A city's traffic police need a humanoid robot that can take an officer's place at a busy junction. Drivers must read its arm signals as they would an officer's, palm direction included, so it is shaped like a person and wears issued cap, belt, gloves and boots in small adult sizes. It follows the signal controller by mobile network, speaks, watches the road, turns on the spot to face each approach and drives itself a short way to its dock. It has a wheeled base. Passers-by stand close, so anyone behind or beside it must be able to stop it, and an officer must be able to push it away when it is dead.

The depot's 48 V dock has two sprung contacts, 120 mm above the road, that press with 20 N.

The maker is a small special-machine builder. It can pay for no moulds or press tools, and its largest printer takes 400 mm each way.

| Target | Value |
|---|---|
| Yearly volume | 50 |
| Height | 1600 to 2000 mm |
| Footprint, arms hanging | at most 750 x 750 mm |
| Mass | at most 120 kg |
| Shoulder to fingertip | 600 to 800 mm |
| Load strapped to each hand | 0.5 kg |
| Arm from hanging to level | within 1.2 s |
| Forward speed | at least 0.8 m/s |
| Parked without power | on a 10° slope |
| Road edge to cross | 20 mm |
| Running time | 7 h at 200 W mean, 48 V |
| Weather | rain and road spray |
| Emergency stop | ISO 13850 |
| Parts and labour | at most 30,000 euro |

# The design

**What has to move**

The robot signals all day and travels little, so the arms come first. A raised arm must show its palm to traffic whatever the elbow does. Five axes, without the two at the wrist, would save two drives an arm, but the hand on a level forearm could not then stand upright. I take seven: three crossing at the shoulder, an elbow, a forearm twist and two at the wrist. Links of 280 and 255 mm and a hand of 181 mm reach 716 mm. The neck pans and nods.

The base does the travelling, so the legs need not move. I put the figure on a steel post, with fixed legs and boots as covers, above four wheels. Two driven wheels with castors would be cheaper, but swinging castors kick the base sideways at each start, which a tall figure magnifies. So all four wheels steer through ±100° and drive.

**Sixteen joints from three sizes**

With an arm level and 0.5 kg in the hand, my estimated link masses give the shoulder 9.81 × (1.9 × 0.20 + 0.7 × 0.34 + 1.2 × 0.55 + 0.5 × 0.635) = 15.7 N m. The elbow gets 9.81 × (0.7 × 0.06 + 1.2 × 0.27 + 0.5 × 0.355) = 5.3 N m, and the arm twist sees the same when the elbow is bent level.

| Size | Axes | Rated / peak, N m |
|---|---|---|
| 84 | shoulder pitch and roll, steering | 28 / 41 |
| 72 | arm twist, elbow | 16 / 33 |
| 60 | forearm twist, neck | 5.4 / 7 |

Cost decides how I get them. I reckon a complete bought joint at about 1,500 euro; sixteen would take 24,000 of the 30,000. Instead I buy strain wave sets, frameless motors, crossed roller bearings and brakes, and turn the housings here. At 800 joints a year, three shared sizes make worthwhile batches.

In size 84, 41 N m at the flexspline's 11.5 mm screw radius is 3.6 kN. Leaving out the screws' friction, three 3 mm dowels take the whole peak at 3,565 / 21.2 = 168 MPa. The ISO 2338 pins drawn are unhardened and could yield there; hardened ones, ISO 8734, must replace them. The shoulder brake holds 0.6 × 100 = 60 N m and the elbow's 30 N m, both far above the weight of the arm.

The wrist is different. The smallest built joint is 65 mm long, and there are 50 mm between the plates of the wrist fork. I buy 3 N m servo actuators there. One sits in the fork and swings the wrist through a 25.5 mm crank and an equal arm on the carrier; the other sits in the carrier and swings the hand. The hand with its load needs under 1 N m.

Every built joint is hollow, with bores of 9.5, 8 and 6 mm. The arm leads run inside as far as the wrist, because outside loops would snag and spoil the silhouette. Slit rubber seals close the bores of arm and steering joints.

**Keeping a tall figure upright**

The 19 kg battery hangs under the chassis, its tray 62 mm above the road. That puts the centre of mass at an estimated 500 mm or less. The front track is 526 mm and the rear 196 mm, so the nearest tipping edge runs diagonally, 156 mm from the centre. The robot tips at atan(156 / 500) = 17°, or about 15° with a loaded arm held out to that side.

The post is two 8 mm S235 plates, 80 mm apart, welded to a foot plate, two barrels, a bar and a thigh tube. A single box tube would be strong enough, but the leg covers need flat threaded seats on both sides, and 8 mm takes an M5 thread. A push of 115 N at the shoulder tips the robot. At the shin windows, 0.9 m lower, that is 104 N m. Taken fore and aft, on a section modulus of 15,070 mm³, it makes 7 MPa. Sideways, each plate also bends by itself between bar and knee barrel: 57.5 × 131 / 459 + 1,180 / 344 = 20 MPa, of S235's 235.

A 20 mm road edge met at full speed gives the steering joint an estimated 60 N m of tilt. Its bearing takes 150, which is why steering uses size 84. The wheel fork is 8 mm S355, bent; at the tie's hole in its 52 mm leg that blow makes at most 60,000 / 512 = 117 MPa, and about 2.3 times that at the hole's edge: 270 of S355's 355.

**Frame and skin without tools**

The torso frame is 6061 plate, laser-cut and drilled in jigs. The arm links are milled from 7075, since their mass loads every joint above. Skirts and deck are 5052 sheet.

At 50 a year, a mould for each of some forty curved covers would never pay back. I print them in PA12 powder, 2.5 mm thick on the figure and 3 mm on the base, then fill and paint them. The printer's 400 mm decides the joint between legs and hips, at 870 mm. The torso parts into front and back so that it closes round frame and shoulder drives. The visor is printed in tinted resin that passes infrared.

Rain runs forward off a deck that slopes 6° over a rubber membrane. The torso's back has a gutter under the front covers, with foam tape over the shoulders. Both ventilation fans sit behind louvres that fall outward.

**Power and stopping**

Seven hours at 200 W needs 1,400 Wh. A 48 V, 30 Ah pack holds 1,440 when new, and would miss 7 h as it ages. To last 7 h at 80% of its capacity the pack needs 1,400 / 0.8 / 48 = 36.5 Ah, so I take 40 Ah. Stop buttons on the rear cover and both hips act on a two-channel relay, which opens two contactors in series. Every drive loses supply and the brakes close. A standby battery then lets a key free wheels and steering, so that the robot can be pushed; a turned key also holds the stop chain open.

The main harness rises in a duct at the back of the post. The signal lead goes first, because its plug is 22 × 8.3 mm and the duct's bore 29 mm.

**Building and reaching it again**

Joints are built and closed on the bench as far as their leads allow. Wheel modules, battery and electrics go on the chassis, then skirts, post, torso frame, neck and arms from the shoulder outward. Covers follow, and those of the base go on last. The deck is in three plates, so it comes off first for service while the figure stands.

**Check against the brief**

- Volume, 50 a year: met; no piece needs a mould or press tool.
- Height: met, 1800 mm to the cap's top.
- Footprint: met, within 680 × 630 mm over steered wheels and rear controls; to be measured again once the wheels have moved out.
- Mass: open until the wider stance below is summed. I specify 110 kg, which is my sum of the pieces, to be weighed.
- Reach: met, 716 mm.
- Hand load: met, 15.7 of 28 N m at the shoulder, 5.3 of 16 at the elbow and under 1 of 3 at the wrist.
- Arm to level: 90° at 120°/s is 0.75 s, about 1.0 s with ramps; to be tested.
- Speed: met forward, 12.57 rad/s × 0.073 m = 0.92 m/s. The controller holds sideways and backward travel to 0.4 m/s because the rear is narrow.
- Slope: the brakes hold 40 N m against 110 × 9.81 × sin 10° × 0.073 = 14. Tipping is to be tested.
- Road edge: 47 mm clear under the wheel forks; climbing is to be tested, as the tyres are the only suspension.
- Running time: met by the sum, to be tested. A new pack run flat gives 48 × 40 / 200 = 9.6 h, and one at 80% of its capacity 7.7 h.
- Rain and spray: to be tested.
- Emergency stop: laid out for ISO 13850, to be tested. With buttons only behind and on the right, someone on the left would have to reach round to the back, so each hip has one, in the same stop chain. The rear cover's sits only 300 mm above the road, under the 600 mm that the standard advises, so it must move up.
- Dock: met as drawn. The pads sit 120 mm up, and two contacts at 20 N bend the rear skirt to 40 × 86 / 61 = 56 MPa, of 5052-H32's 160. The pads must move out with the rear wheels; docking is to be tested.
- Uniform: the issued small sizes must be tried on.
- Duties: router, speaker, cameras and scanners are in; following the signals, arm signs that drivers can read, speaking, watching the road, turning on the spot and pushing it dead are to be tested.
- Cost: not costed; parts and labour must be summed before release. Built joints, three joint sizes and printed covers serve it.

The weak spot is the narrow rear. On level ground about 115 N at the shoulder tips the robot, and across a 10° slope only about 50 N. Safety among people who stand close is missed: someone who leans on it could bring it down on a passer-by, so all four wheels must move out as far as the 750 mm allows: a steered wheel reaches 77 mm past its axis, which leaves 750 / 2 − 77 = 298 mm from the middle. That raises the push to 110 × 9.81 × 0.298 / 1.45 = 220 N at best, and to about 155 N on the slope; a push test must show whether it is enough. A hand swung at 120°/s moves at 1.5 m/s; its blow must be worked out, and the speed near people limited to suit. Forearm twist, wrists and neck have no brakes and sag when stopped; unless a trial proves that they trap no fingers, they need brakes. Two pairs of limits are coupled in the controller: wrist yaw shortens at large pitch, and the nod shortens when the head is turned over a shoulder.

The wider stance must be in before release. Only 10 kg are left under the mass limit, and an 8 mm steel chassis plate drawn out to 690 mm square takes 62.8 × (0.476 − 0.307) = 10.6, before any wider covers. So the plate must be lightened, skirts, deck and base covers must be laid out again round the wheels, and I must sum the weight again. None of this is in the model yet: it still has the narrow rear and the plate as it was.

design.py (build123d, millimetres) builds the pieces and their assembly, and ends with product, the parts list, where each made piece names the folder of its shop programs. Its other words: bodies: what moves as one, the first standing still; joins: how the copies of a body hold; joints: a tree, each at 0 in the pose drawn; loops: pins that close a linkage; couples: gears, screws, belts and cables; rolls: how it runs on the floor; cables: drawn only; order: each copy with the way it comes from, and how far; show: about six seconds of the product at work; along: threaded on before the wire is fixed; yearly: how many are made in a year; spec: the ratings, loads, sizes and flows of such a product; drives: what moves each axis; tools: tool points with their payload. Part 1 of 6:

FILE: design.py
"""Traffic police robot: a figure with two seven-axis arms and a two-axis neck on a base with four steered wheels."""
import math
from bisect import bisect
from collections import defaultdict
from contextlib import contextmanager
from functools import cache
from itertools import accumulate
from types import SimpleNamespace as Sizes

from build123d import *

# ================================================================ Skeleton
# The robot faces -y and its left is +x. An arm's own frame hangs from the shoulder: x outward, y backward, z up.
SHOULDER_X, SPINE_Y, SHOULDER_Z = 230, 10, 1450
UPPER_ARM, FOREARM = 280, 255
TWIST_SEAM, CUFF, YAW_DRIVE = 88, 122, 178
NOD_Z = 1650
FRONT_WHEEL, REAR_WHEEL = (263, -247), (98, 180)
WHEEL_D, TYRE_W = 146, 56
AXES = ("shoulder pitch", "shoulder roll", "arm twist", "elbow", "forearm twist", "wrist yaw", "wrist pitch")
RANGES = ((-60, 180), (-15, 150), (-120, 120), (0, 130), (-120, 120), (-35, 35), (-90, 90))  # from the hanging arm
# The controller couples two pairs of limits: with the wrist pitched past 60, its yaw ends at +20; with the neck panned past 40, the nod ends at 20 on the right and 8 on the left, over the shoulder light
POSE = {1: (0, 95, 0, 4, -90, -12, 50), -1: (94, -9, 90, 17, -90, 0, 0)}
HAND_OF = {1: "left", -1: "right"}

# ================================================================ Threads and fits
PITCH = {2: 0.4, 2.5: 0.45, 3: 0.5, 4: 0.7, 5: 0.8, 6: 1, 8: 1.25, 12: 1.75}
CLEAR = {2: 2.4, 2.5: 2.9, 3: 3.4, 4: 4.5, 5: 5.5, 6: 6.6, 8: 9}
HEAD_D = {2: 3.8, 2.5: 4.5, 3: 5.5, 4: 7, 5: 8.5, 6: 10, 8: 13}
SUNK_D = {3: 6.72, 4: 8.96}
SLIP, BOND, LEAD = 0.04, 0.05, 0.4  # play of a pilot and of a bonded seat, lead-in chamfer
TIGHT, DRIVEN = 0.01, 0.02  # interference of a bearing seat ground to k5, and of a dowel in its reamed hole
GROMMET, PLATE_GROMMET = Sizes(hole=10, bore=7, outside=14, lip=14, panel=1.5), Sizes(hole=25, bore=19, outside=31, lip=27.5, panel=8)
PELVIS_GROMMET = Sizes(hole=40, bore=32, outside=46, lip=42.5, panel=8)  # it passes the signal lead's plug of 22 x 8.3
PILOT_HOLE = 2.3  # for ST2.9 screws in nylon
SEAL_T, FOIL_T, SQUEEZE, SLIT = 3, 1.5, 0.2, 0.4  # two gauges of rubber sheet; what the thinner gives when clamped; the cut by which a seal goes round its lead


# ================================================================ Joint modules, in three sizes
# z runs from the output face into the module: output bearing, strain wave set, motor, brake, encoders, drive board.
# rated is the reducer's torque; peak is what the motor gives through it at the board's current limit, 6.5 A (3.5 A in the smallest).
def joint_size(**given):
    j = Sizes(**given)
    j.cross_front = j.flange_t + 1
    j.cross_back = j.cross_front + j.cross[2]
    j.boss_front = j.cross_back + RING_NUT.t + RING_NUT.gap
    j.boss_back = j.boss_front + BOSS_T
    j.washer_back = j.boss_back + WASHER_T
    j.spline_back = j.boss_front + j.cup
    j.spline_front, j.cam_front = j.spline_back - j.spline_w, j.spline_back - j.cam_w
    j.step = j.spline_back + 2
    j.ball_back = j.step + BALL_W
    j.stack_front = j.ball_back + 1.5
    j.stack_back = j.stack_front + j.stack
    j.case_end = j.stack_back + j.overhang + 1.3
    j.rear_ball = j.stack_back + 1
    j.brake_front = j.rear_ball + BALL_W + WAVE_T + 1
    j.shaft_end = j.brake_front + j.brake_t + 1
    j.ring_back = j.shaft_end + 1.7
    j.board_z = j.ring_back + 1.5
    j.bell_end = j.board_z + BOARD_T
    j.rim = j.bell_end + 3
    j.length = j.rim + 4
    j.mount_pcd, j.rear_pcd = (j.od + j.body_d) / 2, (j.body_d + j.stator_d) / 2
    j.board_pcd, j.hat_d, j.room_d = j.board_d - 5, j.board_d + 2, j.board_d - 9
    j.lead_z, j.pin_foot = j.bell_end + NOTCH_H / 2, j.rim - 0.3 - j.pin
    j.mouth_d, j.groove_d = j.pilot - 3, j.tube[0] + X_RING.groove
    return j


BALL_W, WAVE_T, BOARD_T, SEAL_W, BRAKE_D, BRAKE_PCD, LEAD_D = 5, 0.7, 1.6, 3, 38, 33, 3
NOTCH_W, NOTCH_H, LEAD_ANGLE, PIN_REACH = 8, 4.6, 100, 6  # PIN_REACH: what the dowels are longer by where a link sits on the cover
RING_NUT = Sizes(t=2.3, wall=3, pitch=0.5, gap=0.2, notch=(4, 1.2), run_on=0.8)  # it clamps the output bearing's inner ring, and stands clear of the flexspline
BOSS_T, WASHER_T = 2, 1.5  # the flexspline's boss, and the cable tube's collar that clamps it
X_RING = Sizes(cord=1.78, groove=3.1, width=2)  # the seal between rotor shaft and cable tube; what its groove is larger than the tube
LARGE = joint_size(od=84, body_d=70, flange_d=48, flange_t=8, out_pcd=40, out_m=4, pilot=16, dowel=3, dowel_l=10, seal_d=54, cross=(30, 55, 10), cup=14.5, cam_w=5.5, spline_w=7.5, spline_pcd=62, teeth_d=50.8,
                   boss_d=32, boss_bore=16, boss_pcd=23, boss_m=4, m=3, tie=35, tie_seat=6, tube=(12, 10), ball=(17, 26), stator_d=60, stack=10, overhang=4.5, stator_rim=1.8, gap_d=43, air_gap=0.6, rotor_bore=33,
                   brake_t=9, board_d=48, pin=24, plug_slot=(5, 13), motor_lead=2.6, ratio=100, rated=28, peak=41, speed=120)
MEDIUM = joint_size(od=72, body_d=60, flange_d=38, flange_t=6.5, out_pcd=32, out_m=3, pilot=14, dowel=3, dowel_l=10, seal_d=45, cross=(25, 41, 8), cup=12, cam_w=4.5, spline_w=6.5, spline_pcd=54, teeth_d=43.2,
                    boss_d=27.2, boss_bore=11, boss_pcd=19, boss_m=3, m=3, tie=30, tie_seat=4.5, tube=(10, 8.5), ball=(15, 24), stator_d=50, stack=8, overhang=4, stator_rim=1.6, gap_d=35, air_gap=0.6, rotor_bore=26,
                    brake_t=8, board_d=48, pin=24, plug_slot=(5, 13), motor_lead=2.6, ratio=100, rated=16, peak=33, speed=150)
SMALL = joint_size(od=60, body_d=50, flange_d=30, flange_t=5.5, out_pcd=25, out_m=2.5, pilot=12, dowel=2.5, dowel_l=8, seal_d=36, cross=(20, 36, 8), cup=11, cam_w=4, spline_w=6, spline_pcd=44, teeth_d=35.6,
                   boss_d=23, boss_bore=9, boss_pcd=15, boss_m=2.5, m=2.5, tie=30, tie_seat=3.6, tube=(8, 6.5), ball=(12, 21), stator_d=40, stack=8, overhang=3.6, stator_rim=1.5, gap_d=25.5, air_gap=0.4, rotor_bore=17,
                   brake_t=0, board_d=38, pin=16, plug_slot=(4, 10), motor_lead=2, ratio=80, rated=5.4, peak=7, speed=180)
JOINTS = {j.od: j for j in (LARGE, MEDIUM, SMALL)}
PILOT_H, CABLE_SLOT, LINER_T, CROWN_T = 2, 7, 0.25, 1.2
MOUTH_FLOOR, FELT_T = 4, 1  # where the bore seal lies in the output flange; the felt between brake and code disc
CAM_FLAT, NIP = 0.5, 0.15  # NIP: the seal cap ends short of its seat, so that it clamps the bearing's outer ring
CODE_DISC_D, MAGNET_D, MAGNET_LIP = 27, 17, 0.4  # the motor's encoder is optical, so the output's ring is the only magnet near its sensor

# ================================================================ Arm and neck links
BLEND = 5.2  # inside corners, for a 10 mm cutter
YOKE = Sizes(reach=58, foot_d=48, foot_t=9, ring_t=9, web=((23.4, 4), (23.4, 9), (18, 9), (18, 40)))
NECK = Sizes(reach=112, foot_d=48, foot_t=7, ring_t=7, web=((23.4, 3), (23.4, 7), (18, 7), (18, 17), (30, 27), (30, 112)), window=(36, 62, 24), screws=(34, 60))
ROLL_FACE = LARGE.step + YOKE.ring_t / 2
TWIST_FACE, SHOULDER_LINK_T, SHOULDER_LINK_W = 58, 8, 38
ELBOW_FACE, ELBOW_RING_T, WEB_T, WEB_W, FOOT_T = 34, 8, 18, 46, 10
UPPER_FOOT = TWIST_FACE + MEDIUM.rim
FOREARM_LINK_T, FOREARM_LINK_W, FOREARM_FOOT = 7, 30, 44
TURN_FACE = FOREARM_FOOT + FOOT_T + SMALL.rim
# Wrist: a drive in the fork swings the carrier by crank and link; a second drive in the carrier swings the hand.
FORK_D, FORK_TIP_D, FORK_END, FORK_FLAT, FORK_SCREWS = 64, 59, 215, 25, (12, 141)
WRIST_PLATE_T, TRUNNION_D, TRUNNION_PLAY, TRUNNION_END, CRANK, CRANK_T, LINK_T = 4, 6, 0.06, 28.3, 25.5, 4, 3
YAW_SERVO = Sizes(d=46, length=2 * FORK_FLAT, pcd=36, hub=22, hub_h=WRIST_PLATE_T + 1, hub_pcd=14)
WAVE_SERVO = Sizes(d=40, length=42, pcd=32, hub=22, hub_h=3, hub_pcd=14)
CRANK_FACE = FORK_FLAT + YAW_SERVO.hub_h + CRANK_T
CARRIER_WALL, CARRIER_CHEEK, CARRIER_HALF = (22, 29), WAVE_SERVO.d / 2 + 0.3, FORK_FLAT - 1.2
HAND_FACE, HAND_PLATE_T, HAND_PCD, HAND_PILOT = 49, 4, 31.5, 20
FINGERS = ((-28, 174), (-9.5, 181), (9.5, 175), (28, 161))

# ================================================================ Chassis, post and torso frame
STEERING = LARGE  # its bearing bears 150 N m of tilt; a 20 mm road edge, met at full speed on the air tyre, gives about 60
FORK_T, FORK_W, FORK_BEND, FORK_SIDE, FORK_TIE_Z, STEER_FACE = 8, 52, 12, 36, 126, 168
CHASSIS_Z, CHASSIS_T = STEER_FACE + STEERING.step, 8
CHASSIS_TOP = CHASSIS_Z + CHASSIS_T
CHASSIS = ((0, -294), (310, -294, 42), (310, 18, 6), (146, 268), (0, 268))
BATTERY, BATTERY_Y, TRAY_T, TRAY_LIP, TRAY_PLAY = (308, 330, 135), -80, 3, 28, 2
TRAY_Z = CHASSIS_Z - 144
TRAY_SCREWS = [(side * 176, BATTERY_Y + y) for side in (1, -1) for y in (-105, 0, 120)]
BATTERY_SCREWS = [(side * 80, BATTERY_Y + y) for side in (1, -1) for y in (-110, 110)]
FOOT_PLATE_T, POST_HALF, POST_T = 10, 40, 8
POST_Z = CHASSIS_TOP + FOOT_PLATE_T
FOOT_SCREWS = [(side * 68, y) for side in (1, -1) for y in (-60, -10, 40, 95)]
# The post stands upright between fixed legs and boots, and is one rigid weldment; its barrels and shin bar take the straps when it is lifted or lashed
ANKLE, KNEE, BARREL_D, SHIN_BAR = (-10, 385), (8, 760), 102, (2, 497, 38)
POST_SIDE = ((-64, POST_Z), (-64, 264, 15), (-10, 340), (-44, 415), (-21, 490, 80), (-21, 760), (8, 812), (130, 812, 12), (130, 700, 12), (58, 665, 40), (58, 420, 80), (104, 330, 30), (104, POST_Z))
THIGH_TUBE, THIGH_Y, THIGH_FOOT, DUCT_D = (80, 60, 3), 92, 706, 32
DUCT_Y = THIGH_Y - THIGH_TUBE[1] / 2 + THIGH_TUBE[2] + DUCT_D / 2
PELVIS_Z, PELVIS_T, PELVIS_BACK = 1052, 8, 128
SPINE_X, SPINE_T, SPINE_EDGES, SPINE_SCREWS, SPINE_DOWELS = 50, 8, (-25, 65), (-15, 15, 45), (0, 30)
BEAM_Z, BEAM_T, BEAM_EDGES = 1386, 10, (-30, 56)
RING_T, RING_TOP, RING_SCREWS, RING_DOWELS, FRAME_DOWEL = 10, 1500, 13, 24, Sizes(d=4, length=16, seat=8, point=1.1, play=0.1)
PITCH_FACE = SHOULDER_X - YOKE.reach
RING_X = PITCH_FACE - LARGE.step
PAN_FACE = NOD_Z - NECK.reach
NOD_FACE = SMALL.step + NECK.ring_t / 2
HEAD_FRAME = Sizes(t=3, bend=4, front=-47, back=60, low=1632, high=1710, reach=-34, tab=(19, 1621))
CAMERAS = (((90, 20, 25), 1650, 24), ((36, 24, 20), 1627, 13))  # both look out under the cap's peak
# The depth camera times its light through one lens in the visor's middle, so the curved wall does not spoil the distance; a foam hood parts the lens from the two emitters
CAMERA_NOSE, LENS_HOOD = Sizes(half=20, high=9.5, reach=12, emitter=15), Sizes(bore=13, d=19, free=14)
SPEAKER_Y, SPEAKER, SPEAKER_PITCH = 5, 66, 53

# ================================================================ Skin
# A row is a height, the left and right edge, the front and back edge, and how full the section is (2 an ellipse, 6 nearly square).
WALL, SEAM = 2.5, 0.6


def centred(*rows):
    return tuple((z, -half, half, front, back, full) for z, half, front, back, full in rows)


TORSO = centred((1189, 85, -48, 93, 3), (1215, 91, -55, 96, 3), (1250, 101, -64, 99, 3), (1312, 121, -80, 105, 3), (1370, 143, -92, 111, 3.1), (1412, 163, -95, 113, 3.3),
                (1452, 170, -89, 111, 3.6), (1490, 169, -73, 100, 3.6), (1510, 156, -57, 87, 3.3), (1525, 112, -43, 69, 2.8), (1537, 66, -33, 55, 2.3), (1549, 42, -30, 51, 2))
TORSO_SPLIT, CHEST_CORNER = 12, (20, 18)  # the seam between front and back, and what it cuts off the chest's lower corner
CHEST_EDGE = ((0, 1502), (66, 1500, 12), (120, 1416, 12), (190, 1384))
BACK_PANEL = ((16, 1288, 60), (58, 1274, 8), (128, 1418, 8), (104, 1492, 8))
NUMBER_PLATE = (84, 1402, 78, 31)
HEAD = centred((1566, 33, -68, 34, 2.1), (1600, 52, -81, 62, 2.2), (1640, 67, -90, 81, 2.3), (1690, 74, -94, 89, 2.4), (1774, 72, -91, 85, 2.3))
HEAD_DOME, CAP_DOME, CAP_GRIP, HEAD_SPLIT, NECK_D = 58, 68, 1.6, -6, 66
JAW_LINE = ((-100, 1566), (100, 1630))
VISOR_EDGE = ((-120, 1573), (-20, 1622, 45), (-20, 1712, 6), (-120, 1712))
EAR, EAR_GROOVE = (18, 1688, 32), (2, 1)
EAR_SEAT = Sizes(play=0.3, depth=WALL + 0.8, ledge=2, t=1.2)  # an ear inset is bonded on a ledge in the skull
JAW_BAND = ((-36, 0), (-35, 3), (-14, 7), (24, 8), (54, 0))  # the nape cover's horns: how far they reach below the jaw's line
NAPE_EDGE = ((16, 1580), (36, 1658, 16), (120, 1664), (120, 1580))
CAP = centred((1680, 80, -101, 97, 2.3), (1712, 79, -99, 94, 2.3), (1800, 77, -98, 90, 2.3))
CAP_EDGE, CAP_ARCH, BRIM = ((-120, 1712), (120, 1688)), ((42, 1701), (42, 1745, 38)), Sizes(reach=184, half=79, curve=104, droop=11, t=3.5)
LEG = ((500, 70, 146, -22, 58, 2.1), (545, 64, 152, -28, 64, 2.1), (590, 58, 157, -34, 70, 2.2), (650, 55, 159, -40, 82, 2.3), (715, 53, 156, -52, 84, 2.4), (815, 53, 153, -66, 78, 2.4),
       (900, 46, 153, -64, 84, 2.4), (985, 30, 152, -62, 102, 2.4), (1070, 16, 143, -60, 120, 2.4), (1110, 11, 131, -57, 115, 2.4), (1140, 8, 116, -53, 107, 2.4))
LEG_JOINT, HIP_SPLIT = 870, 40  # the joint across the legs keeps the shells within the printer
LEG_SCREWS, HEM_Z = ((18, 610), (8, 792)), 590
PELVIS_HALF, PELVIS = 68, ((-50, 1150), (-55, 1090, 200), (-55, 962, 22), (112, 958, 20), (135, 1005, 30), (135, 1075, 40), (112, 1150))
BELT = centred((1128, 127, -60, 122, 3.2), (1160, 120, -58, 116, 3.2), (1192, 113, -56, 110, 3.2))
WAIST = centred((1112, 126, -56.5, 120.5, 3.2), (1160, 116, -54, 112, 3.2), (1188, 110, -52.5, 107, 3.2))
BOOT = ((384, 60, 164, -186, 104, 2.6), (400, 61, 163, -184, 103, 2.6), (416, 63, 161, -168, 101, 2.5), (431, 64, 160, -122, 97, 2.4), (452, 62, 159, -80, 91, 2.3), (484, 59, 158, -50, 82, 2.2), (534, 57, 159, -38, 74, 2.2))
SOLE_Z, INSOLE_Z, STAND, STAND_SHANK = 366, 388, (110, 54, 60), (32, 304)
SHOULDER_CAP = centred((-TWIST_SEAM + 0.5, 43, -44, 44, 2.1), (-68, 45, -49, 49, 2.4), (-46, 47, -56.5, 56.5, 3), (-22, 51.5, -58, 58, 3.4), (0, 54, -58, 58, 3.6), (20, 51, -57.5, 57.5, 3.6),
                       (35, 43, -55, 55, 3.6), (45, 32, -49, 49, 3.4), (50, 23, -40, 40, 3.1), (53, 14, -29, 29, 2.8))
CORE_D, CORE_W, CORE_NECK, CORE_SLOT = 91, 66, 54, 60
ARM = centred((-252, 35, -9, 33, 2.8), (-225, 36, -18, 35, 2.7), (-190, 38, -32, 37, 2.4), (-150, 41, -41, 41, 2.2), (-118, 42, -43, 43, 2.1), (-TWIST_SEAM - 0.5, 43, -44, 44, 2.1))
ARM_SPLIT, INNER_ELBOW = 3, ((-60, -172), (-19, -176, 14), (3, -252), (-60, -252))
ELBOW_D, ELBOW_INNER_END = 76, -36
FOREARM_ROWS = centred((-CUFF, 35.5, -35.5, 35.5, 2), (-95, 37, -37, 37, 2.1), (-68, 41.5, -39, 39, 2.7), (-38, 45, -41, 41, 4.2), (0, 45, -42.5, 42.5, 6), (20, 44.5, -42.5, 42.5, 6), (42, 41.5, -42.5, 42.5, 6))
FOREARM_MOUTH = (29, 70)  # degrees from the forearm's axis at which its cover ends, in front and behind
GLOVE = centred((-128, 13, -43, 43, 3.2), (-112, 17, -47, 47, 3.2), (-92, 20, -48, 46, 3), (-74, 21, -44, 41, 2.8), (-60, 22, -39, 38, 2.7), (-50, 23, -33, 32, 2.7))
GLOVE_T, GLOVE_CUFF, STRETCH = 2, -62, 0.03  # cloth is cut so much under what it covers
# Base: half outlines at the covers' lower edge and at the deck, each corner with its radius
BASE_LOW, BASE_WALL = 172, 3
BASE_FOOT = ((326, -318, 50), (334, -60, 200), (328, 30, 30), (152, 292, 25))
BASE_DECK = ((293, -297, 46), (295, -60, 190), (285, 24, 27), (131, 253, 22))
DECK_Z, DECK_SLOPE, DECK_T = 310, 6, 3
DECK_SEAM = 78  # the deck comes off in three plates while the figure stands
CORNER_FRONT = ((110, BASE_LOW - 1), (172, 300))
CORNER_END = ((2, 330), (36, 279), (-68, 272), (-57, 231), (50, 224), (58, 198), (30, BASE_LOW - 1))
WINDOW = ((36, 279), (-68, 272), (-57, 231), (50, 224), (96, 226), (84, 281))
REAR_HALF = 112
WELL_HALF, WELL_FLOOR, WELL_BACK = (84, 107), ((-330, 218), (-72, 272)), -72
WELL_FLARE, WELL_PANEL = (-276, 40), Sizes(half=76, front=-296, rise=7)  # where the mouth begins to widen, and by how much; the raised floor
LIDAR, ANTENNA = (248, -229), (-64, 236)
SKIRT_T, SKIRT_LOW, FRONT_SKIRT = 2, 48, (182, 86)

# ================================================================ Details of the pieces
# ---------------------------------------------------------------- Links of the arms and the neck
SHOULDER_COVER_SCREWS, ROOT = [(side * 12, -32) for side in (1, -1)], 8.5
ARM_COVER_SCREWS = (-152, -186)
SLEEVE_SCREW, WEB_END = 30, ELBOW_D / 2 + 2 - UPPER_ARM
WEB_WINDOW, FOOT_NOTCH = (-162, -190, 22), (-17, -34)
FOREARM_COVER_SCREW, FOREARM_SLOT = -FOREARM_FOOT - 2.8, 14

# ---------------------------------------------------------------- Wrist
FORK_FLOOR, FORK_BORE, FORK_SHOULDER, FORK_SLOT_TOP, FORK_ROOT, FORK_GAP = 6, 40, 130, 151, 14, YAW_SERVO.d + 1
FORK_DRAIN = 3  # at the fork's floor, for the rain that a raised hand catches
WRIST_CAP_D, WRIST_CAP_H, WRIST_CAP_SPIGOT, CRANK_HUB_D, CRANK_W, GUARD_W, GUARD_RIM, CHEEK_D = 48, 6, 3.5, 24, 11, 38, 6, 20
CAP_RING, CAP_GROOVE = (22, 1.2), (22.1, -2.7, -1.1)  # the O-ring that holds the wrist cap; its groove's floor and sides
LINK_BUSH = Sizes(bore=4.05, outside=5.5)  # in each eye of the wrist link, as pressed in
HAND_SIDE = CARRIER_WALL[0] - WAVE_SERVO.length - WAVE_SERVO.hub_h
HAND_BEND, HAND_RIM = 5, HAND_PCD / 2 + 3.25
HAND_PATH = ((HAND_SIDE - HAND_PLATE_T, HAND_RIM), (HAND_SIDE - HAND_PLATE_T, -HAND_FACE), (HAND_RIM, -HAND_FACE))
DIGITS = [((0, y * 0.93, -108), (-8, y, -tip), 15.5, 13.5) for y, tip in FINGERS] + [((-1, -20, -66), (-14, -56, -132), 18, 15)]

# ---------------------------------------------------------------- Torso and head frames
PELVIS_SCREWS = [(side * 52, PELVIS_Z + PELVIS_T / 2) for side in (1, -1)]
BACK_SCREWS = [(SPINE_X, SPINE_EDGES[1], 1240), (126, BEAM_EDGES[1], BEAM_Z + BEAM_T / 2)]
PANEL_SCREWS = [(SPINE_X, SPINE_EDGES[1], 1335), (76, BEAM_EDGES[1], BEAM_Z + BEAM_T / 2)]
SPINE_MIDDLE = sum(SPINE_EDGES) / 2
COMPUTER, COMPUTER_AT = (60, 105, 105), (10, 1300)
COMPUTER_SCREWS = [(SPINE_MIDDLE + y, COMPUTER_AT[1] + z) for y in (-34, 34) for z in (-40, 40)]
CHEST_BOARD, CHEST_BOARD_Z, SPACER_H = (90, 70), 1325, 6  # outside the right spine plate, where plugs and fuses lie open when the chest is off
BOARD_EDGE = 5  # from a board's edge to its screws
CHEST_BOARD_SCREWS = [(SPINE_MIDDLE + y * (CHEST_BOARD[1] / 2 - BOARD_EDGE), CHEST_BOARD_Z + z * (CHEST_BOARD[0] / 2 - BOARD_EDGE)) for y in (-1, 1) for z in (-1, 1)]
HARNESS_D, SIGNALS_D, HUB_LEAD_D = 8, 7, 4
TIE_REACH, TIE_RISE, SPINE_TIE, CHASSIS_TIE = 9, 3.8, (55, 1175), (60, 132)  # a tied cable's skin beside and above the tie's screw; the screws
SPINE_WINDOWS, BEAM_WINDOWS = ((1115, 1205, 50), (1288, 1312, 30)), ((0, 34), (-88, 24), (88, 24))
RING_FOOT, RING_CROWN = BEAM_Z + BEAM_T - SHOULDER_Z, RING_TOP - SHOULDER_Z
RING_HALF = ((RING_FOOT, 30), (-20, 46, 30), (22, 46, 30), (RING_CROWN, 22))
NECK_PLATE = ((30, -34, 20), (70, -21, 20), (RING_X, -21, 3), (RING_X, 21, 3), (70, 21, 20), (30, 34, 20))
SKULL_SCREWS, SKULL_BOSS = [(side * 22, z) for side in (1, -1) for z in (1672, 1702)], 14
HEAD_FRAME_PATH = [(x, y) for y, xs in ((HEAD_FRAME.front, (HEAD_FRAME.reach, NOD_FACE + HEAD_FRAME.t)), (HEAD_FRAME.back, (NOD_FACE + HEAD_FRAME.t, HEAD_FRAME.reach))) for x in xs]

# ---------------------------------------------------------------- Chassis and post
WHEELS = [(f"{HAND_OF[side]} {end}", side, side * x, y) for end, (x, y) in (("front", FRONT_WHEEL), ("rear", REAR_WHEEL)) for side in (1, -1)]
DECK = Pos(0, 0, DECK_Z) * Rot(DECK_SLOPE, 0, 0)
PLATES = DECK * Pos(0, 0, FOIL_T - SQUEEZE)  # the deck plates lie on a rubber membrane
# Electrical units on the chassis: length, width, height, and where each stands
UNITS = {"Contactor": ((56, 36, 52), ((155, -160), (155, -105))), "Converter 24 V": ((110, 62, 34), ((-215, -135),)), "Converter 12 V": ((80, 56, 28), ((-185, 22),)),
         "Standby battery": ((150, 64, 32), ((0, -120),)), "Safety relay": ((70, 46, 48), ((245, -135),)), "Brake resistor": ((80, 26, 20), ((175, 78),)),
         "Motion controller": ((110, 76, 40), ((-215, -52),)), "Router": ((76, 56, 26), ((-170, 92),))}
UNIT_EAR, UNIT_EAR_T = 12, 3
RJ45, NETWORK_SOCKETS = (11.9, 8.4, 13), {"Motion controller": (40, -18), "Router": (20, -12)}  # the opening of an RJ45 socket, and where one lies in a unit's lid
POWER_BOARD, POWER_BOARD_AT, FUSE_AT = (140, 110), (210, -15), (-52, 22)
POWER_BOARD_SCREWS = [(POWER_BOARD_AT[0] + x * (POWER_BOARD[0] / 2 - BOARD_EDGE), POWER_BOARD_AT[1] + y * (POWER_BOARD[1] / 2 - BOARD_EDGE)) for x in (1, -1) for y in (1, -1)]
LUG_T = 6
SIDE_SKIRT = (CHASSIS[3], CHASSIS[2][:2], (CHASSIS[2][0], -136), (288, -163))
SKIRT_SCREW_Z = CHASSIS_Z + CHASSIS_T / 2
SLANT = (Vector(*SIDE_SKIRT[0]) - Vector(*SIDE_SKIRT[1])).normalized()
FRONT_SKIRT_SCREWS, REAR_SKIRT_SCREWS, REAR_SKIRT = (-150, -60, 60, 150), (-25, 25), (46, 70)
BATTERY_HOLE, CHARGER_HOLE, LIGHT_HOLE = (-18, 130), (0, 244), (170, -215)
CABLE_HOLES = (BATTERY_HOLE, CHARGER_HOLE, LIGHT_HOLE, (-LIGHT_HOLE[0], LIGHT_HOLE[1]))
AXLE_D, AXLE_FLATS, AXLE_END = 12, 10, -FORK_SIDE - FORK_T - 17  # the hub motor's M12 axle
FORK_PATH = ((FORK_W / 2, STEER_FACE), (-FORK_SIDE - FORK_T, STEER_FACE), (-FORK_SIDE - FORK_T, (WHEEL_D - FORK_W) / 2))
TRAY_HALF = BATTERY[0] / 2 + TRAY_PLAY + TRAY_T
FRONT_SKIRT_PATH = ((CHASSIS[0][1] - SKIRT_T, CHASSIS_TOP), (CHASSIS[0][1] - SKIRT_T, FRONT_SKIRT[1]), (CHASSIS[0][1] - SKIRT_T + 34, FRONT_SKIRT[1] - 34))
CHARGER_Z, CHARGER_SCREW = 120, 34
FOOT_PLATE, PELVIS_PLATE = (-80, 80, -72, 112, 8), (-61, 61, -36, PELVIS_BACK, 4)
POST_HOLES = ((50, *ANKLE), (30, KNEE[0], KNEE[1] - 8), (12, *SHIN_BAR[:2]), (36, 18, 655))
POST_SLOTS = (((18, 548), (18, 572), 36), ((0, 262), (56, 262), 40))
DUCT_FOOT, DUCT_MOUTH, DUCT_TOP, DUCT_WALL, TUBE_WALL, STAND_THREAD = POST_Z, POST_Z + 30, THIGH_FOOT + 30, 1.5, 3, 15
MOUTH_W, MOUTH_RISE, HARNESS_Y = 25, 25, 88  # the duct's mouth is an upright slot, in which a wide plug turns the corner; where the harness leaves the pelvis plate
SPEAKER_SCREWS = [(x * SPEAKER_PITCH / 2, SPEAKER_Y + y * SPEAKER_PITCH / 2) for x in (1, -1) for y in (1, -1)]

# ---------------------------------------------------------------- Covers of the base
SONAR, SONAR_X, WINDOW_RECESS = (-12, 251, 20), 301, ((22, 271), (-57, 266), (-50, 238), (34, 232))
STOP_AT, KEY_AT = (0, 132), (0, 88)
KEY_BARREL, KEY_DEEP, KEY_BLOCK = 13, 45, (10, 34)  # the key switch's barrel and its three contact blocks, behind the panel's face
SWITCH_AT, FAN_AT, FAN, FAN_PITCH, PANEL_HOLE = (-72, 122), (74, 120), 60, 50, 22.3
FAN_SLOTS, VENT_W = ((-21, 14), (-14, 21), (-7, 24), (0, 25), (7, 24), (14, 21), (21, 14)), 4
FAN_SCREWS = [(x * FAN_PITCH / 2, y * FAN_PITCH / 2) for x in (1, -1) for y in (1, -1)]
LOUVRE, LOUVRE_T = 35, 9  # the slots before a fan fall outward through a thick wall, and shed the rain
LIDAR_D, LIDAR_H, DOME_D, LIDAR_PCD, COLLAR_D, COLLAR_H = 62, 28, 40, 53, 88, 15
FAN_T, DECK_HOLE, ANTENNA_NUT = 15, 3.8, 14
POST_AT_DECK, HUG = (-33.5, 104.5), 0.4  # where a post side passes the deck; what the membrane's holes are smaller than what they hug

# ---------------------------------------------------------------- Covers of the figure
POST_FLOOR = 3  # the wall under a screw's head
CHEST_POSTS, YOKE_POSTS = ((70, 1222), (112, 1352)), ((56, 1517),)  # screw bosses
NECK_SLEEVE, NECK_SEAL = (3, 78), Sizes(bore=65, d=76, z=1544, collar=(68, 1541))
WAIST_RECESS, RECESS_FLOOR, BACK_FAN_Z = ((36, 1197, 6), (42, 1272, 6)), 90, 1236
ARMPIT_VENTS, ARMPIT_VENT_Y = (120, 127, 134, 141, 148), (22, 58)  # air comes in under the arms
LAP, LAP_GAP, LAP_T = 6, 0.8, 1.5  # the lip behind a seam
GUTTER = Sizes(reach=9, deep=2.2, rim=1.5, foot=1210)  # the back's lip under the front covers, which leads rain down to the waist
FOAM_T, SEAM_TAPE_W, SOCKET_TAPE, SOCKET_GAP = 3, 6, (156, 170), 2  # foam tape in the gutter, and in the gap round each shoulder drive
SOCKET_RIM, COLLAR_BAR, SEAM_NOTCH = Sizes(d=100, high=2, face=169.8), Sizes(half=34, low=1507, high=1521, front=-63, slots=range(-24, 25, 12)), (5, 1238, 1252)
RELEASE_AT, RELEASE_WAY, BUTTON_D, BUTTON_PANEL = (0, 66, 1529), (0, 0.65, 0.76), 12, 5
HIP_STOP = Sizes(at=(-118, 107, 1060), way=(-0.65, 0.76, 0), cup=50, depth=20)  # the right hip's stop button, at hand height; the left hip has its mirror image
NAPE_SCREW, NAPE_LUG = (45, 38, 1622), (37, 21, 1619)
HEAD_POSTS = ((44, 1724), (0, 1750))  # screw bosses
HIP_POSTS = ((100, 905), (104, 1010), (86, 1108))  # screw bosses
GRILLE, GRILLE_ENDS = range(-20, 21, 8), (-22, 24)
SHOULDER_POSTS = ((32, -51),)  # screw bosses
ARM_POSTS, INNER_POSTS = ((24, -156),), ((22, -202),)  # screw bosses
FOREARM_POSTS = ((29.5, -62), (-29.5, -76))  # screw bosses

# ---------------------------------------------------------------- Bought parts
SERVOS = {s.d: s for s in (YAW_SERVO, WAVE_SERVO)}
HUB_D, BEAD_D, HUB_HALF, RIM_HALF, TYRE_T = 116, 102, 28, 24, 4
COMPUTER_FACE = SPINE_X - SPINE_T / 2

# ---------------------------------------------------------------- Uniform
CAP_BAND, CAP_SEAMS, BOOT_COLLAR = (-36, 13, 27), (90, 25, 155, -28, -152), (510, 531, 3)
STITCH_W, STITCH_DEEP, STUD_D, STUD_H = 1.2, 0.8, 11, 2.5  # a sewn seam; a press stud
CAP_FRONT_SEAM, BOOT_STRAP = ((-34, 1758), (-90, 1788)), (486, 506, 2)
BOOT_SEAMS = (((-128, 388), (-146, 432)), ((-62, 388), (-96, 452)), ((2, 396), (66, 478)), ((-46, 396), (110, 412)))  # toe cap, vamp, quarter and heel
LACES, ARCH = ((-106, 435), (-84, 448), (-66, 464), (-52, 482), (-44, 502), (-40, 521)), (-52, 12)
BUCKLE, BUCKLE_CATCH, KEEPER = (-30, 30, 1134, 1186, 5), (-18, 6, 7), Sizes(x=-66, half=12, t=2.5, studs=(1150, 1174))
# Pouches on the belt: width, depth, foot, top, place, and the turn that faces them outward
POUCHES = {"Torch holster": (46, 36, 1048, 1214, (-119, -55), -48), "Radio pouch": (66, 46, 1090, 1226, (142, -32), 66), "Small pouch": (46, 28, 1076, 1180, (62, -74), 8), "Belt bag": (128, 56, 1030, 1214, (0, 164), 180)}
BODY_CAMERA, SHOULDER_LIGHT = (-66, -96, 1478), (82, 16, 1540)
CAMERA_SCREEN, CAMERA_KEYS = (-20, 20, -32, 6, 2), (-22, -6, 10)
LIGHT_SLOPE, LIGHT_RIBS, LIGHT_STRAP = 14, range(-27, 28, 9), (58, 132, 13, 33)


# ================================================================ Shaping aids
CUT, KEEP = Mode.SUBTRACT, Mode.INTERSECT
X, Y, Z = Vector(1, 0, 0), Vector(0, 1, 0), Vector(0, 0, 1)
FAR = 2000


def polar(radius, angle, z=0):
    return Vector(radius * math.cos(math.radians(angle)), radius * math.sin(math.radians(angle)), z)


def circle_of(diameter, count, first=0, z=0):
    return [polar(diameter / 2, first + 360 * k / count, z) for k in range(count)]


def aim(origin, z_dir=Z, x_dir=None):
    """The place whose z axis points along z_dir."""
    z_dir = Vector(z_dir).normalized()
    x_dir = Vector(x_dir) if x_dir is not None else X if abs(z_dir.X) < 0.9 else Y
    return Location(Plane(Vector(origin), x_dir=x_dir - z_dir * z_dir.dot(x_dir), z_dir=z_dir))


def rod(origin, way, diameter, length):
    return Solid.make_cylinder(diameter / 2, length, Plane(Vector(origin), z_dir=Vector(way)))


def block(x0, x1, y0, y1, z0, z1):
    return Solid.make_box(abs(x1 - x0), abs(y1 - y0), abs(z1 - z0), Plane((min(x0, x1), min(y0, y1), min(z0, z1))))


def outline(corners, radius=0):
    """A flat face through corners (u, v) or (u, v, radius), rounded at each."""
    points, edges, ends = [Vector(*c[:2]) for c in corners], [], []
    for k, c in enumerate(corners):
        r, here = c[2] if len(c) > 2 else radius, points[k]
        a, b = (points[k - 1] - here).normalized(), (points[(k + 1) % len(points)] - here).normalized()
        half = math.radians(a.get_angle(b)) / 2
        run = r / math.tan(half)
        ends.append((here + a * run, here + (a + b).normalized() * (r / math.sin(half) - r) if r else None, here + b * run))
    for k, (start, middle, end) in enumerate(ends):
        if middle is not None:
            edges.append(Edge.make_three_point_arc(start, middle, end))
        if (ends[(k + 1) % len(ends)][0] - end).length > 1e-6:
            edges.append(Edge.make_line(end, ends[(k + 1) % len(ends)][0]))
    return Face(Wire(edges))


def both_sides(half):
    """A whole outline from its half at +u."""
    return [c for c in half if c[0]] + [(-c[0], *c[1:]) for c in half[::-1] if c[0]]


def prism(face, axis, start=-FAR, end=FAR):
    """The face drawn out along an axis. Across x it is read as (y, z), across y as (x, z)."""
    plane = {"x": Plane.YZ.offset(start), "y": Plane.XZ.offset(-start), "z": Plane.XY.offset(start)}[axis]
    return Solid.extrude(plane * face, {"x": X, "y": Y, "z": Z}[axis] * (end - start))


def inset(corners, by):
    """An anticlockwise outline drawn in on all sides."""
    out = []
    for before, here, after in zip(corners[-1:] + corners[:-1], corners, corners[1:] + corners[:1]):
        n, m = (Z.cross(Vector(*b[:2]) - Vector(*a[:2])).normalized() for a, b in ((before, here), (here, after)))
        point = Vector(*here[:2]) + (n + m) * (by / (1 + n.dot(m)))
        out.append((point.X, point.Y, *(r - by for r in here[2:])))
    return out


def disc(diameter, u=0, v=0):
    return Pos(u, v) * Face(Wire.make_circle(diameter / 2))


def oblong(u0, u1, v0, v1, radius=0):
    return outline([(u0, v0), (u1, v0), (u1, v1), (u0, v1)], radius)


def joined(*faces, blend=0):
    """One face from several; with a blend, its inside corners are rounded for the cutter."""
    face = (Sketch() + [f if f.normal_at().Z > 0 else -f for f in faces]).face()
    inside = lambda corner: sum(face.is_inside(Vector(corner) + polar(0.2, angle)) for angle in range(7, 360, 15)) > 12
    return face.fillet_2d(blend, [v for v in face.vertices() if inside(v)]) if blend else face


def slot(start, end, width):
    a, b = Vector(*start), Vector(*end)
    along = (b - a).normalized() * (width / 2)
    across = Z.cross(along)
    return Face(Wire([Edge.make_line(a - across, b - across), Edge.make_three_point_arc(b - across, b + along, b + across), Edge.make_line(b + across, a + across), Edge.make_three_point_arc(a + across, a - along, a - across)]))


def turned(piece, corners):
    """Revolves (radius, z) or (radius, z, chamfer) about z, and notes the profile on the piece."""
    points, profile = [Vector(*c[:2]) for c in corners], []
    for k, c in enumerate(corners):
        ways = [(points[n % len(points)] - points[k]).normalized() * c[2] for n in (k - 1, k + 1)] if len(c) > 2 else [Vector()]
        profile += [tuple(points[k] + way)[:2] for way in ways]
    piece.profile = profile
    revolve(Plane.XZ * outline(profile), Axis.Z)


def ring(piece, bore, outside, start, end):
    turned(piece, [(bore / 2, start), (outside / 2, start), (outside / 2, end), (bore / 2, end)])


def holes(piece, spots, way, d, depth, kind="drill", blind=False, spot=None, sunk=0, point=0):
    """Holes from spots along way, noted on the piece. kind: drill, tap, ream or bore; spot: a counterbore (diameter, depth); sunk: the diameter of a 90 degree mouth; point: the depth of the drill's cone."""
    way, spots, cutters = Vector(way), [Vector(s) for s in spots], []
    piece.holes = [*getattr(piece, "holes", []), Sizes(spots=spots, way=way, d=d, depth=depth, kind=kind, blind=blind, spot=spot, sunk=sunk)]
    mouth = [(spot[0] / 2, 0), (spot[0] / 2, spot[1]), (d / 2, spot[1])] if spot else [(sunk / 2, 0), (d / 2, (sunk - d) / 2)] if sunk else [(d / 2, 0)]
    core = (d - PITCH[d]) / 2 if blind and kind == "tap" else 0
    floor = [(core, depth), (core, depth + 2 * PITCH[d]), (0, depth + 2 * PITCH[d])] if core else [(0, depth + point)]
    cutter = Solid.revolve(Plane.XZ * outline([(0, 0), *mouth, (d / 2, depth), *floor]), 360, Axis.Z)
    add([aim(s, way) * cutter for s in spots], mode=CUT)


def finished(piece):
    """The piece's solid, with its turned profile and its holes."""
    part = piece.part
    part.profile, part.holes = getattr(piece, "profile", None), getattr(piece, "holes", [])
    return part


def section(z, x0, x1, y0, y1, full, arcs=2):
    curve = lambda v: math.copysign(abs(v) ** (2 / full), v)
    place = lambda t: Vector((x0 + x1) / 2 + (x1 - x0) / 2 * curve(math.cos(t)), (y0 + y1) / 2 + (y1 - y0) / 2 * curve(math.sin(t)), z)
    edges = []
    spans, sweep = 24 // arcs, 2 * math.pi / arcs
    for first in (math.pi / 4 + k * sweep for k in range(arcs)):
        fine = [place(first + k * sweep / 400) for k in range(401)]
        run = [0, *accumulate((b - a).length for a, b in zip(fine, fine[1:]))]
        spots = [(bisect(run, s := run[-1] * k / spans) - 1, s) for k in range(1, spans)]
        points = [fine[0], *(fine[i] + (fine[i + 1] - fine[i]) * ((s - run[i]) / (run[i + 1] - run[i])) for i, s in spots), fine[-1]]
        ways = [(place(t + 0.001) - place(t - 0.001)).normalized() * (run[-1] / spans) for t in (first, first + sweep)]
        edges.append(Edge.make_spline(points, ways, parameters=list(range(spans + 1)), scale=False))
    return Wire(edges)


def even(rows, fewest):
    """Rows at even steps, on curves that pass through the given ones and never overshoot them."""
    steps = [math.hypot(b[0] - a[0], max(abs(v - u) for u, v in zip(a[1:5], b[1:5]))) for a, b in zip(rows, rows[1:])]
    rates = [[(v - u) / h for u, v in zip(a, b)] for a, b, h in zip(rows, rows[1:], steps)]
    slopes = [rates[0], *([2 * p * q / (p + q) if p * q > 0 else 0 for p, q in zip(a, b)] for a, b in zip(rates, rates[1:])), rates[-1]]
    out, count = [], min(max(round(sum(steps) / 18), fewest), 26)
    for i in range(count):
        s, k = i * sum(steps) / (count - 1), 0
        while k < len(steps) - 1 and s > steps[k]:
            s, k = s - steps[k], k + 1
        t, h = s / steps[k], steps[k]
        out.append([(1 + 2 * t) * (1 - t) ** 2 * a + t * (1 - t) ** 2 * h * p + t * t * (3 - 2 * t) * b + t * t * (t - 1) * h * q for a, b, p, q in zip(rows[k], rows[k + 1], slopes[k], slopes[k + 1])])
    return out


@cache
def body(rows, wall=0.0, dome=0):
    """A smooth solid through the rows; with a wall, the room inside it, which runs past an open end. dome: the depth over which the top closes."""
    rows = [list(r) for r in rows]
    if wall:
        slope = lambda k, i: (rows[min(k + 1, len(rows) - 1)][i] - rows[max(k - 1, 0)][i]) / (rows[min(k + 1, len(rows) - 1)][0] - rows[max(k - 1, 0)][0])
        rows = [[r[0], *(r[i] + wall * math.hypot(1, slope(k, i)) * (1 if i % 2 else -1) for i in range(1, 5)), r[5]] for k, r in enumerate(rows)]
        rows[0][0] -= 1
        rows[-1][0] += -wall if dome else 1
    if dome:
        z, x0, x1, y0, y1, full = rows.pop()
        x, y = (x0 + x1) / 2, (y0 + y1) / 2
        rows += [[z - (dome - wall) * (1 - math.sqrt(1 - f * f)), x + (x0 - x) * f, x + (x1 - x) * f, y + (y0 - y) * f, y + (y1 - y) * f, full] for f in (1, 0.97, 0.93, 0.87, 0.8, 0.7, 0.6, 0.5, 0.4, 0.3, 0.2, 0.12)]
    slender = any(y1 - y0 > 2 * (x1 - x0) for _, x0, x1, y0, y1, _ in rows)
    return Solid.make_loft([section(*r, arcs=4 if slender else 2) for r in even(rows, 20 if dome else 10)])


@cache
def shell(rows, dome=0):
    return body(rows, 0, dome).cut(body(rows, WALL, dome))


def mirrored(left):
    """The right-hand piece that matches a left-hand one."""
    with BuildPart() as piece:
        add(mirror(left, Plane.YZ, mode=Mode.PRIVATE))
    return piece.part


def point_in(frame, point):
    return (frame * Pos(Vector(point))).position


def way_in(frame, way):
    return point_in(frame, way) - frame.position


def arm_frames(side):
    pitch, roll, twist, elbow, turn, yaw, wave = POSE[side]
    steps = (Pos(side * SHOULDER_X, SPINE_Y, SHOULDER_Z) * Rot(-pitch, 0, 0), Rot(0, -side * roll, 0), Rot(0, 0, -side * twist), Pos(0, 0, -UPPER_ARM) * Rot(-elbow, 0, 0),
             Rot(0, 0, -side * turn), Pos(0, 0, -FOREARM) * Rot(-yaw, 0, 0), Rot(0, -side * wave, 0))
    return list(accumulate(steps, lambda a, b: a * b))


# ================================================================ Pieces of a joint module
def output_holes(j, z=0):
    return circle_of(j.out_pcd, 6, 30, z)


def dowel_hole(j, z=0):
    return [polar(j.out_pcd / 2, 180, z)]


def mount_holes(j, z=0):
    return circle_of(j.mount_pcd, 6, 0, z)


def tie_holes(j, z=0):
    return circle_of(j.spline_pcd, 6, 30, z)


def boss_holes(j, z=0):
    """Six of the nine places round the flexspline's boss take screws."""
    return [spot for k, spot in enumerate(circle_of(j.boss_pcd, 9, 0, z)) if k % 3]


def boss_dowels(j, z=0):
    """The other three take the dowels that carry the output's torque."""
    return circle_of(j.boss_pcd, 3, 0, z)


def rear_holes(j, z=0):
    return circle_of(j.rear_pcd, 4, 45, z)


def board_holes(j, z=0):
    return circle_of(j.board_pcd, 3, 60, z)


def brake_holes(z=0):
    return circle_of(BRAKE_PCD, 3, 0, z)


def pin_holes(j, z=0):
    """The two dowels through motor housing, end bell and cover."""
    return circle_of(j.rear_pcd, 2, 90, z)


def plug_slot(j):
    """The ends of the slot in the end bell that passes the motor's plug; it opens into the brake's room."""
    middle, along = polar(j.board_d / 2 - 3.2, LEAD_ANGLE), polar((j.plug_slot[1] - j.plug_slot[0]) / 2, LEAD_ANGLE + 90)
    return tuple(middle - along)[:2], tuple(middle + along)[:2]


@cache
def make_output_flange(size):
    """Its end stands out of the bearing, threaded for the ring nut, and is the flat seat of the flexspline's boss."""
    j = JOINTS[size]
    bore, seat, rim, end = j.tube[1] / 2, (j.cross[0] - SLIP) / 2, j.flange_d / 2, j.boss_front
    with BuildPart() as piece:
        turned(piece, [(j.mouth_d / 2, -PILOT_H, LEAD), ((j.pilot - SLIP) / 2, -PILOT_H, LEAD), ((j.pilot - SLIP) / 2, 0), (rim, 0, LEAD), (rim, j.flange_t, LEAD), (seat + 2, j.flange_t), (seat + 2, j.cross_front),
                       (seat, j.cross_front), (seat, end, 0.3), (j.boss_bore / 2, end, 0.3), (j.boss_bore / 2, end - 4), (bore, end - 4), (bore, MOUTH_FLOOR, 0.3), (j.mouth_d / 2, MOUTH_FLOOR)])
        holes(piece, output_holes(j), Z, j.out_m, j.cross_front, "tap")
        holes(piece, dowel_hole(j), Z, j.dowel - DRIVEN, j.cross_front, "ream")
        holes(piece, boss_holes(j, end), -Z, j.boss_m, 8, "tap", blind=True)
        holes(piece, boss_dowels(j, end), -Z, j.dowel - DRIVEN, j.dowel_l - BOSS_T - WASHER_T, "ream", blind=True)
    return finished(piece)


def flange_thread(j):
    return male(j.cross[0], j.cross_back - RING_NUT.run_on, j.boss_front, RING_NUT.pitch)


def nut_notches(j):
    """The axes of the round notches that the pins of a socket spanner take."""
    width, depth = RING_NUT.notch
    return circle_of(j.cross[0] + 2 * (RING_NUT.wall - depth) + width, 4)


@cache
def make_ring_nut(size):
    j = JOINTS[size]
    bore, front, back = j.cross[0] / 2, j.cross_back, j.cross_back + RING_NUT.t
    with BuildPart() as piece:
        turned(piece, [(bore, front), (bore + RING_NUT.wall, front, 0.3), (bore + RING_NUT.wall, back), (bore, back)])
        add([rod(spot, Z, RING_NUT.notch[0], back) for spot in nut_notches(j)], mode=CUT)
    return finished(piece)


def nut_thread(j):
    return female(j.cross[0], [(0, 0, j.cross_back)], Z, RING_NUT.t, RING_NUT.pitch)


@cache
def make_seal_cap(size):
    j = JOINTS[size]
    bore, spigot, face = j.flange_d / 2 + 0.5, (j.cross[1] - SLIP) / 2, j.flange_t - NIP
    with BuildPart() as piece:
        turned(piece, [(j.seal_d / 2, 1, LEAD), (j.od / 2, 1, 0.8), (j.od / 2, face, 0.3), (spigot, face), (spigot, j.cross_front, 0.3), (bore, j.cross_front), (bore, 1 + SEAL_W), (j.seal_d / 2, 1 + SEAL_W)])
        holes(piece, tie_holes(j, 1), Z, CLEAR[j.m], face - 1, spot=(HEAD_D[j.m] + 0.5, j.tie_seat - 1))
    return finished(piece)

@cache
def make_gear_housing(size):
    j = JOINTS[size]
    seat, room = j.cross[1] / 2, j.teeth_d / 2 + 1
    with BuildPart() as piece:
        turned(piece, [(seat, j.flange_t, LEAD), (j.od / 2, j.flange_t, 0.3), (j.od / 2, j.step, 0.3), (j.body_d / 2, j.step, 0.3), (j.body_d / 2, j.spline_front), (room, j.spline_front),
                       (room, j.cross_back + 1.7), (seat - 2, j.cross_back + 1.7), (seat - 2, j.cross_back), (seat, j.cross_back)])
        holes(piece, tie_holes(j, j.spline_front), -Z, CLEAR[j.m], j.spline_front - j.flange_t)
        holes(piece, mount_holes(j, j.step), -Z, j.m, 8, "tap", blind=True)
    return finished(piece)


@cache
def make_cable_tube(size):
    """It clamps the flexspline, centres it on the output flange and carries the output's encoder ring."""
    j = JOINTS[size]
    out, bore, pilot, nose, end = (j.tube[0] - BOND) / 2, j.tube[1] / 2, (j.boss_bore - SLIP) / 2, j.boss_front - 3.5, j.ring_back - MAGNET_LIP
    with BuildPart() as piece:
        turned(piece, [(bore, nose), (pilot, nose, 0.3), (pilot, j.boss_back), (j.boss_d / 2, j.boss_back), (j.boss_d / 2, j.washer_back), (out, j.washer_back), (out, end, 0.3), (bore, end)])
        holes(piece, boss_holes(j, j.boss_back), Z, CLEAR[j.boss_m], WASHER_T)
        holes(piece, boss_dowels(j, j.boss_back), Z, CLEAR[j.dowel], WASHER_T)
    return finished(piece)


@cache
def make_motor_housing(size):
    j = JOINTS[size]
    out, seat, stator, floor = (j.body_d - SLIP) / 2, (j.ball[1] + SLIP) / 2, (j.stator_d + BOND) / 2, j.stack_front - j.overhang - 0.8
    with BuildPart() as piece:
        turned(piece, [(j.teeth_d / 2 + 0.6, j.spline_back), (out, j.spline_back, LEAD), (out, j.case_end, 0.3), (stator, j.case_end, 0.3), (stator, j.stack_front), (j.stator_d / 2 - 1.3, j.stack_front),
                       (j.stator_d / 2 - 1.3, j.ball_back), (seat, j.ball_back, LEAD), (seat, j.step), (seat - 1.3, j.step), (seat - 1.3, j.spline_back + 0.8), (j.teeth_d / 2 + 0.6, j.spline_back + 0.8)])
        with BuildSketch(Plane.XY.offset(floor)):  # room for the end windings
            Circle(j.stator_d / 2 - 1.3)
            Circle(seat + 2, mode=CUT)
        extrude(amount=j.ball_back - floor, mode=CUT)
        holes(piece, tie_holes(j, j.spline_back), Z, j.m, j.tie + j.tie_seat - j.spline_back + 1, "tap", blind=True)
        holes(piece, rear_holes(j, j.case_end), -Z, 2.5, 8, "tap", blind=True)
        holes(piece, pin_holes(j, j.case_end), -Z, j.dowel + BOND, j.case_end - j.pin_foot, "ream", blind=True)
    return finished(piece)


def beyond_flat(j):
    """What the flat takes off the rotor shaft's nose."""
    return block((j.ball[0] - 1) / 2 - CAM_FLAT, FAR, -FAR, FAR, j.cam_front, j.spline_back)


@cache
def make_rotor_shaft(size):
    j = JOINTS[size]
    bore, seat, rotor, cam = j.tube[0] / 2 + 0.5, (j.ball[0] + TIGHT) / 2, (j.rotor_bore - BOND) / 2, j.cam_front
    nose, tail, seat_end = (j.ball[0] - 1 - BOND) / 2, (j.ball[0] - BOND) / 2, j.rear_ball + BALL_W
    with BuildPart() as piece:
        turned(piece, [(bore, cam), (nose, cam, 0.2), (nose, j.spline_back), (seat, j.spline_back, 0.2), (seat, j.ball_back), (seat + 1.2, j.ball_back), (seat + 1.2, j.stack_front - 1),
                       (j.rotor_bore / 2 + 1.5, j.stack_front - 1), (j.rotor_bore / 2 + 1.5, j.stack_front), (rotor, j.stack_front), (rotor, j.stack_back, LEAD), (seat + 1.2, j.stack_back),
                       (seat + 1.2, j.rear_ball), (seat, j.rear_ball), (seat, seat_end), (tail, seat_end + 0.2), (tail, j.shaft_end, 0.3), (bore, j.shaft_end)])
        add(Pos(-BOND / 2, 0) * beyond_flat(j), mode=CUT)
        add(rod((0, 0, j.stack_front), Z, j.groove_d, X_RING.width), mode=CUT)  # the inner seal's groove
    return finished(piece)


@cache
def make_end_bell(size):
    j = JOINTS[size]
    out, seat, spigot, lip = (j.body_d - SLIP) / 2, (j.ball[1] + SLIP) / 2, j.stator_d / 2, j.brake_front - 1
    with BuildPart() as piece:
        turned(piece, [(seat, j.rear_ball, LEAD), (seat + 2, j.rear_ball), (seat + 2, j.case_end - 0.8), (spigot, j.case_end - 0.8, 0.3), (spigot, j.case_end), (out, j.case_end, 0.3), (out, j.bell_end, 0.3),
                       (j.board_d / 2 + 0.2, j.bell_end), (j.board_d / 2 + 0.2, j.board_z), (j.room_d / 2, j.board_z), (j.room_d / 2, j.brake_front), (seat - 1.5, j.brake_front), (seat - 1.5, lip), (seat, lip)])
        holes(piece, rear_holes(j, j.bell_end), -Z, CLEAR[2.5], j.bell_end - j.case_end)
        holes(piece, board_holes(j, j.board_z), -Z, 2, 5.4, "tap", blind=True) if j.brake_t else holes(piece, board_holes(j, j.board_z), -Z, 2, j.board_z - j.case_end + 0.8, "tap")
        holes(piece, pin_holes(j, j.bell_end), -Z, j.dowel + BOND, j.bell_end - j.case_end, "ream")
        add(prism(slot(*plug_slot(j), j.plug_slot[0]), "z"), mode=CUT)
        if j.brake_t:
            holes(piece, brake_holes(j.brake_front), -Z, 2, j.brake_front - j.case_end + 0.8, "tap")
    return finished(piece)


@cache
def make_joint_cover(size, pierced=False):
    j = JOINTS[size]
    out, hat, room = (j.body_d - SLIP) / 2, j.hat_d / 2, j.hat_d / 2 - 1.3
    with BuildPart() as piece:
        turned(piece, [(room, j.bell_end), (out, j.bell_end, 0.3), (out, j.rim, 0.3), (hat, j.rim), (hat, j.length, LEAD), (0, j.length), (0, j.length - CROWN_T), (room, j.length - CROWN_T)])
        add(block(0, j.od, -NOTCH_W / 2, NOTCH_W / 2, j.bell_end, j.bell_end + NOTCH_H), mode=CUT)  # open below, so that the cover goes on over the plugged leads
        holes(piece, rear_holes(j, j.rim), -Z, CLEAR[2.5], j.rim - j.bell_end)
        holes(piece, pin_holes(j, j.rim), -Z, j.dowel + BOND, j.rim - j.bell_end, "ream")
        if pierced:
            holes(piece, [(0, 0, j.length)], -Z, GROMMET.hole, CROWN_T)  # the cameras' leads pass right through the neck
    return finished(piece)


@cache
def make_lead_seal(leads):
    """As it is free: 0.8 wider and higher than the cover's notch."""
    half, high, apart = NOTCH_W / 2 + 0.4, NOTCH_H / 2 + 0.4, (leads - 1) * LEAD_D / 2
    with BuildPart() as piece:
        with BuildSketch():
            Rectangle(2 * half, 2 * high)
            add(slot((-apart, 0), (apart, 0), LEAD_D) if apart else disc(LEAD_D), mode=CUT)
            add(oblong(-SLIT / 2, SLIT / 2, -high, 0), mode=CUT)
        extrude(amount=SEAL_T)
    return piece.part


@cache
def make_bore_seal(size, leads, lead_d=LEAD_D):
    """It shuts a joint's hollow shaft against rain and spray. As it is free: 0.6 larger than the output flange's mouth."""
    out, apart = JOINTS[size].mouth_d / 2 + 0.3, (leads - 1) * lead_d / 2
    with BuildPart() as piece:
        with BuildSketch():
            Circle(out)
            add(slot((-apart, 0), (apart, 0), lead_d) if apart else disc(lead_d), mode=CUT)
            add(oblong(-SLIT / 2, SLIT / 2, -out, 0), mode=CUT)
        extrude(amount=SEAL_T)
    return piece.part


@cache
def make_drive_board(diameter):
    j = next(j for j in JOINTS.values() if j.board_d == diameter)
    with BuildPart() as piece:
        with BuildSketch():
            Circle(j.board_d / 2)
            Circle(j.tube[1] / 2, mode=CUT)
            with Locations(*board_holes(j)):
                Circle(1.1, mode=CUT)
            add(slot(*(tuple(polar(r, LEAD_ANGLE))[:2] for r in (j.board_d / 2 - 3.2, j.board_d)), j.plug_slot[0]), mode=CUT)  # the leads of motor and brake come up here
        extrude(amount=BOARD_T)
    return piece.part


@cache
def make_ring(bore, outside, start, end):
    """A bought part that is a plain ring."""
    with BuildPart() as piece:
        ring(piece, bore, outside, start, end)
    return piece.part


def make_race(bore, outside, width, outer):
    """One ring of a rolling bearing."""
    # the two rings meet where the balls or rollers run
    middle = bore + (outside - bore) * (0.5 if outside > 30 else 0.33)
    return make_ring(middle + 0.1, outside, 0, width) if outer else make_ring(bore, middle, 0, width)


@cache
def make_circular_spline(size):
    j = JOINTS[size]
    with BuildPart() as piece:
        ring(piece, j.teeth_d + 0.1, j.body_d, j.spline_front, j.spline_back)
        holes(piece, tie_holes(j, j.spline_front), Z, CLEAR[j.m], j.spline_w)
    return piece.part


@cache
def make_flexspline(size):
    j = JOINTS[size]
    out, boss = j.teeth_d / 2, j.boss_back  # drawn round and without its teeth
    with BuildPart() as piece:
        turned(piece, [(j.boss_bore / 2, j.boss_front), (j.boss_d / 2, j.boss_front), (j.boss_d / 2, boss - 0.5), (out, boss - 0.5), (out, j.spline_back), (out - 0.5, j.spline_back), (out - 0.5, boss), (j.boss_bore / 2, boss)])
        holes(piece, boss_holes(j, j.boss_front), Z, CLEAR[j.boss_m], BOSS_T)
        holes(piece, boss_dowels(j, j.boss_front), Z, j.dowel + BOND, BOSS_T)
    return piece.part


@cache
def make_wave_generator(size):
    j = JOINTS[size]
    with BuildPart() as piece:
        add(rod((0, 0, j.spline_back), -Z, j.teeth_d - 1.1, j.cam_w))  # the oval cam in its thin bearing, drawn round
        add(rod((0, 0, j.spline_back), -Z, j.ball[0] - 1, j.cam_w).cut(beyond_flat(j)), mode=CUT)
    return piece.part
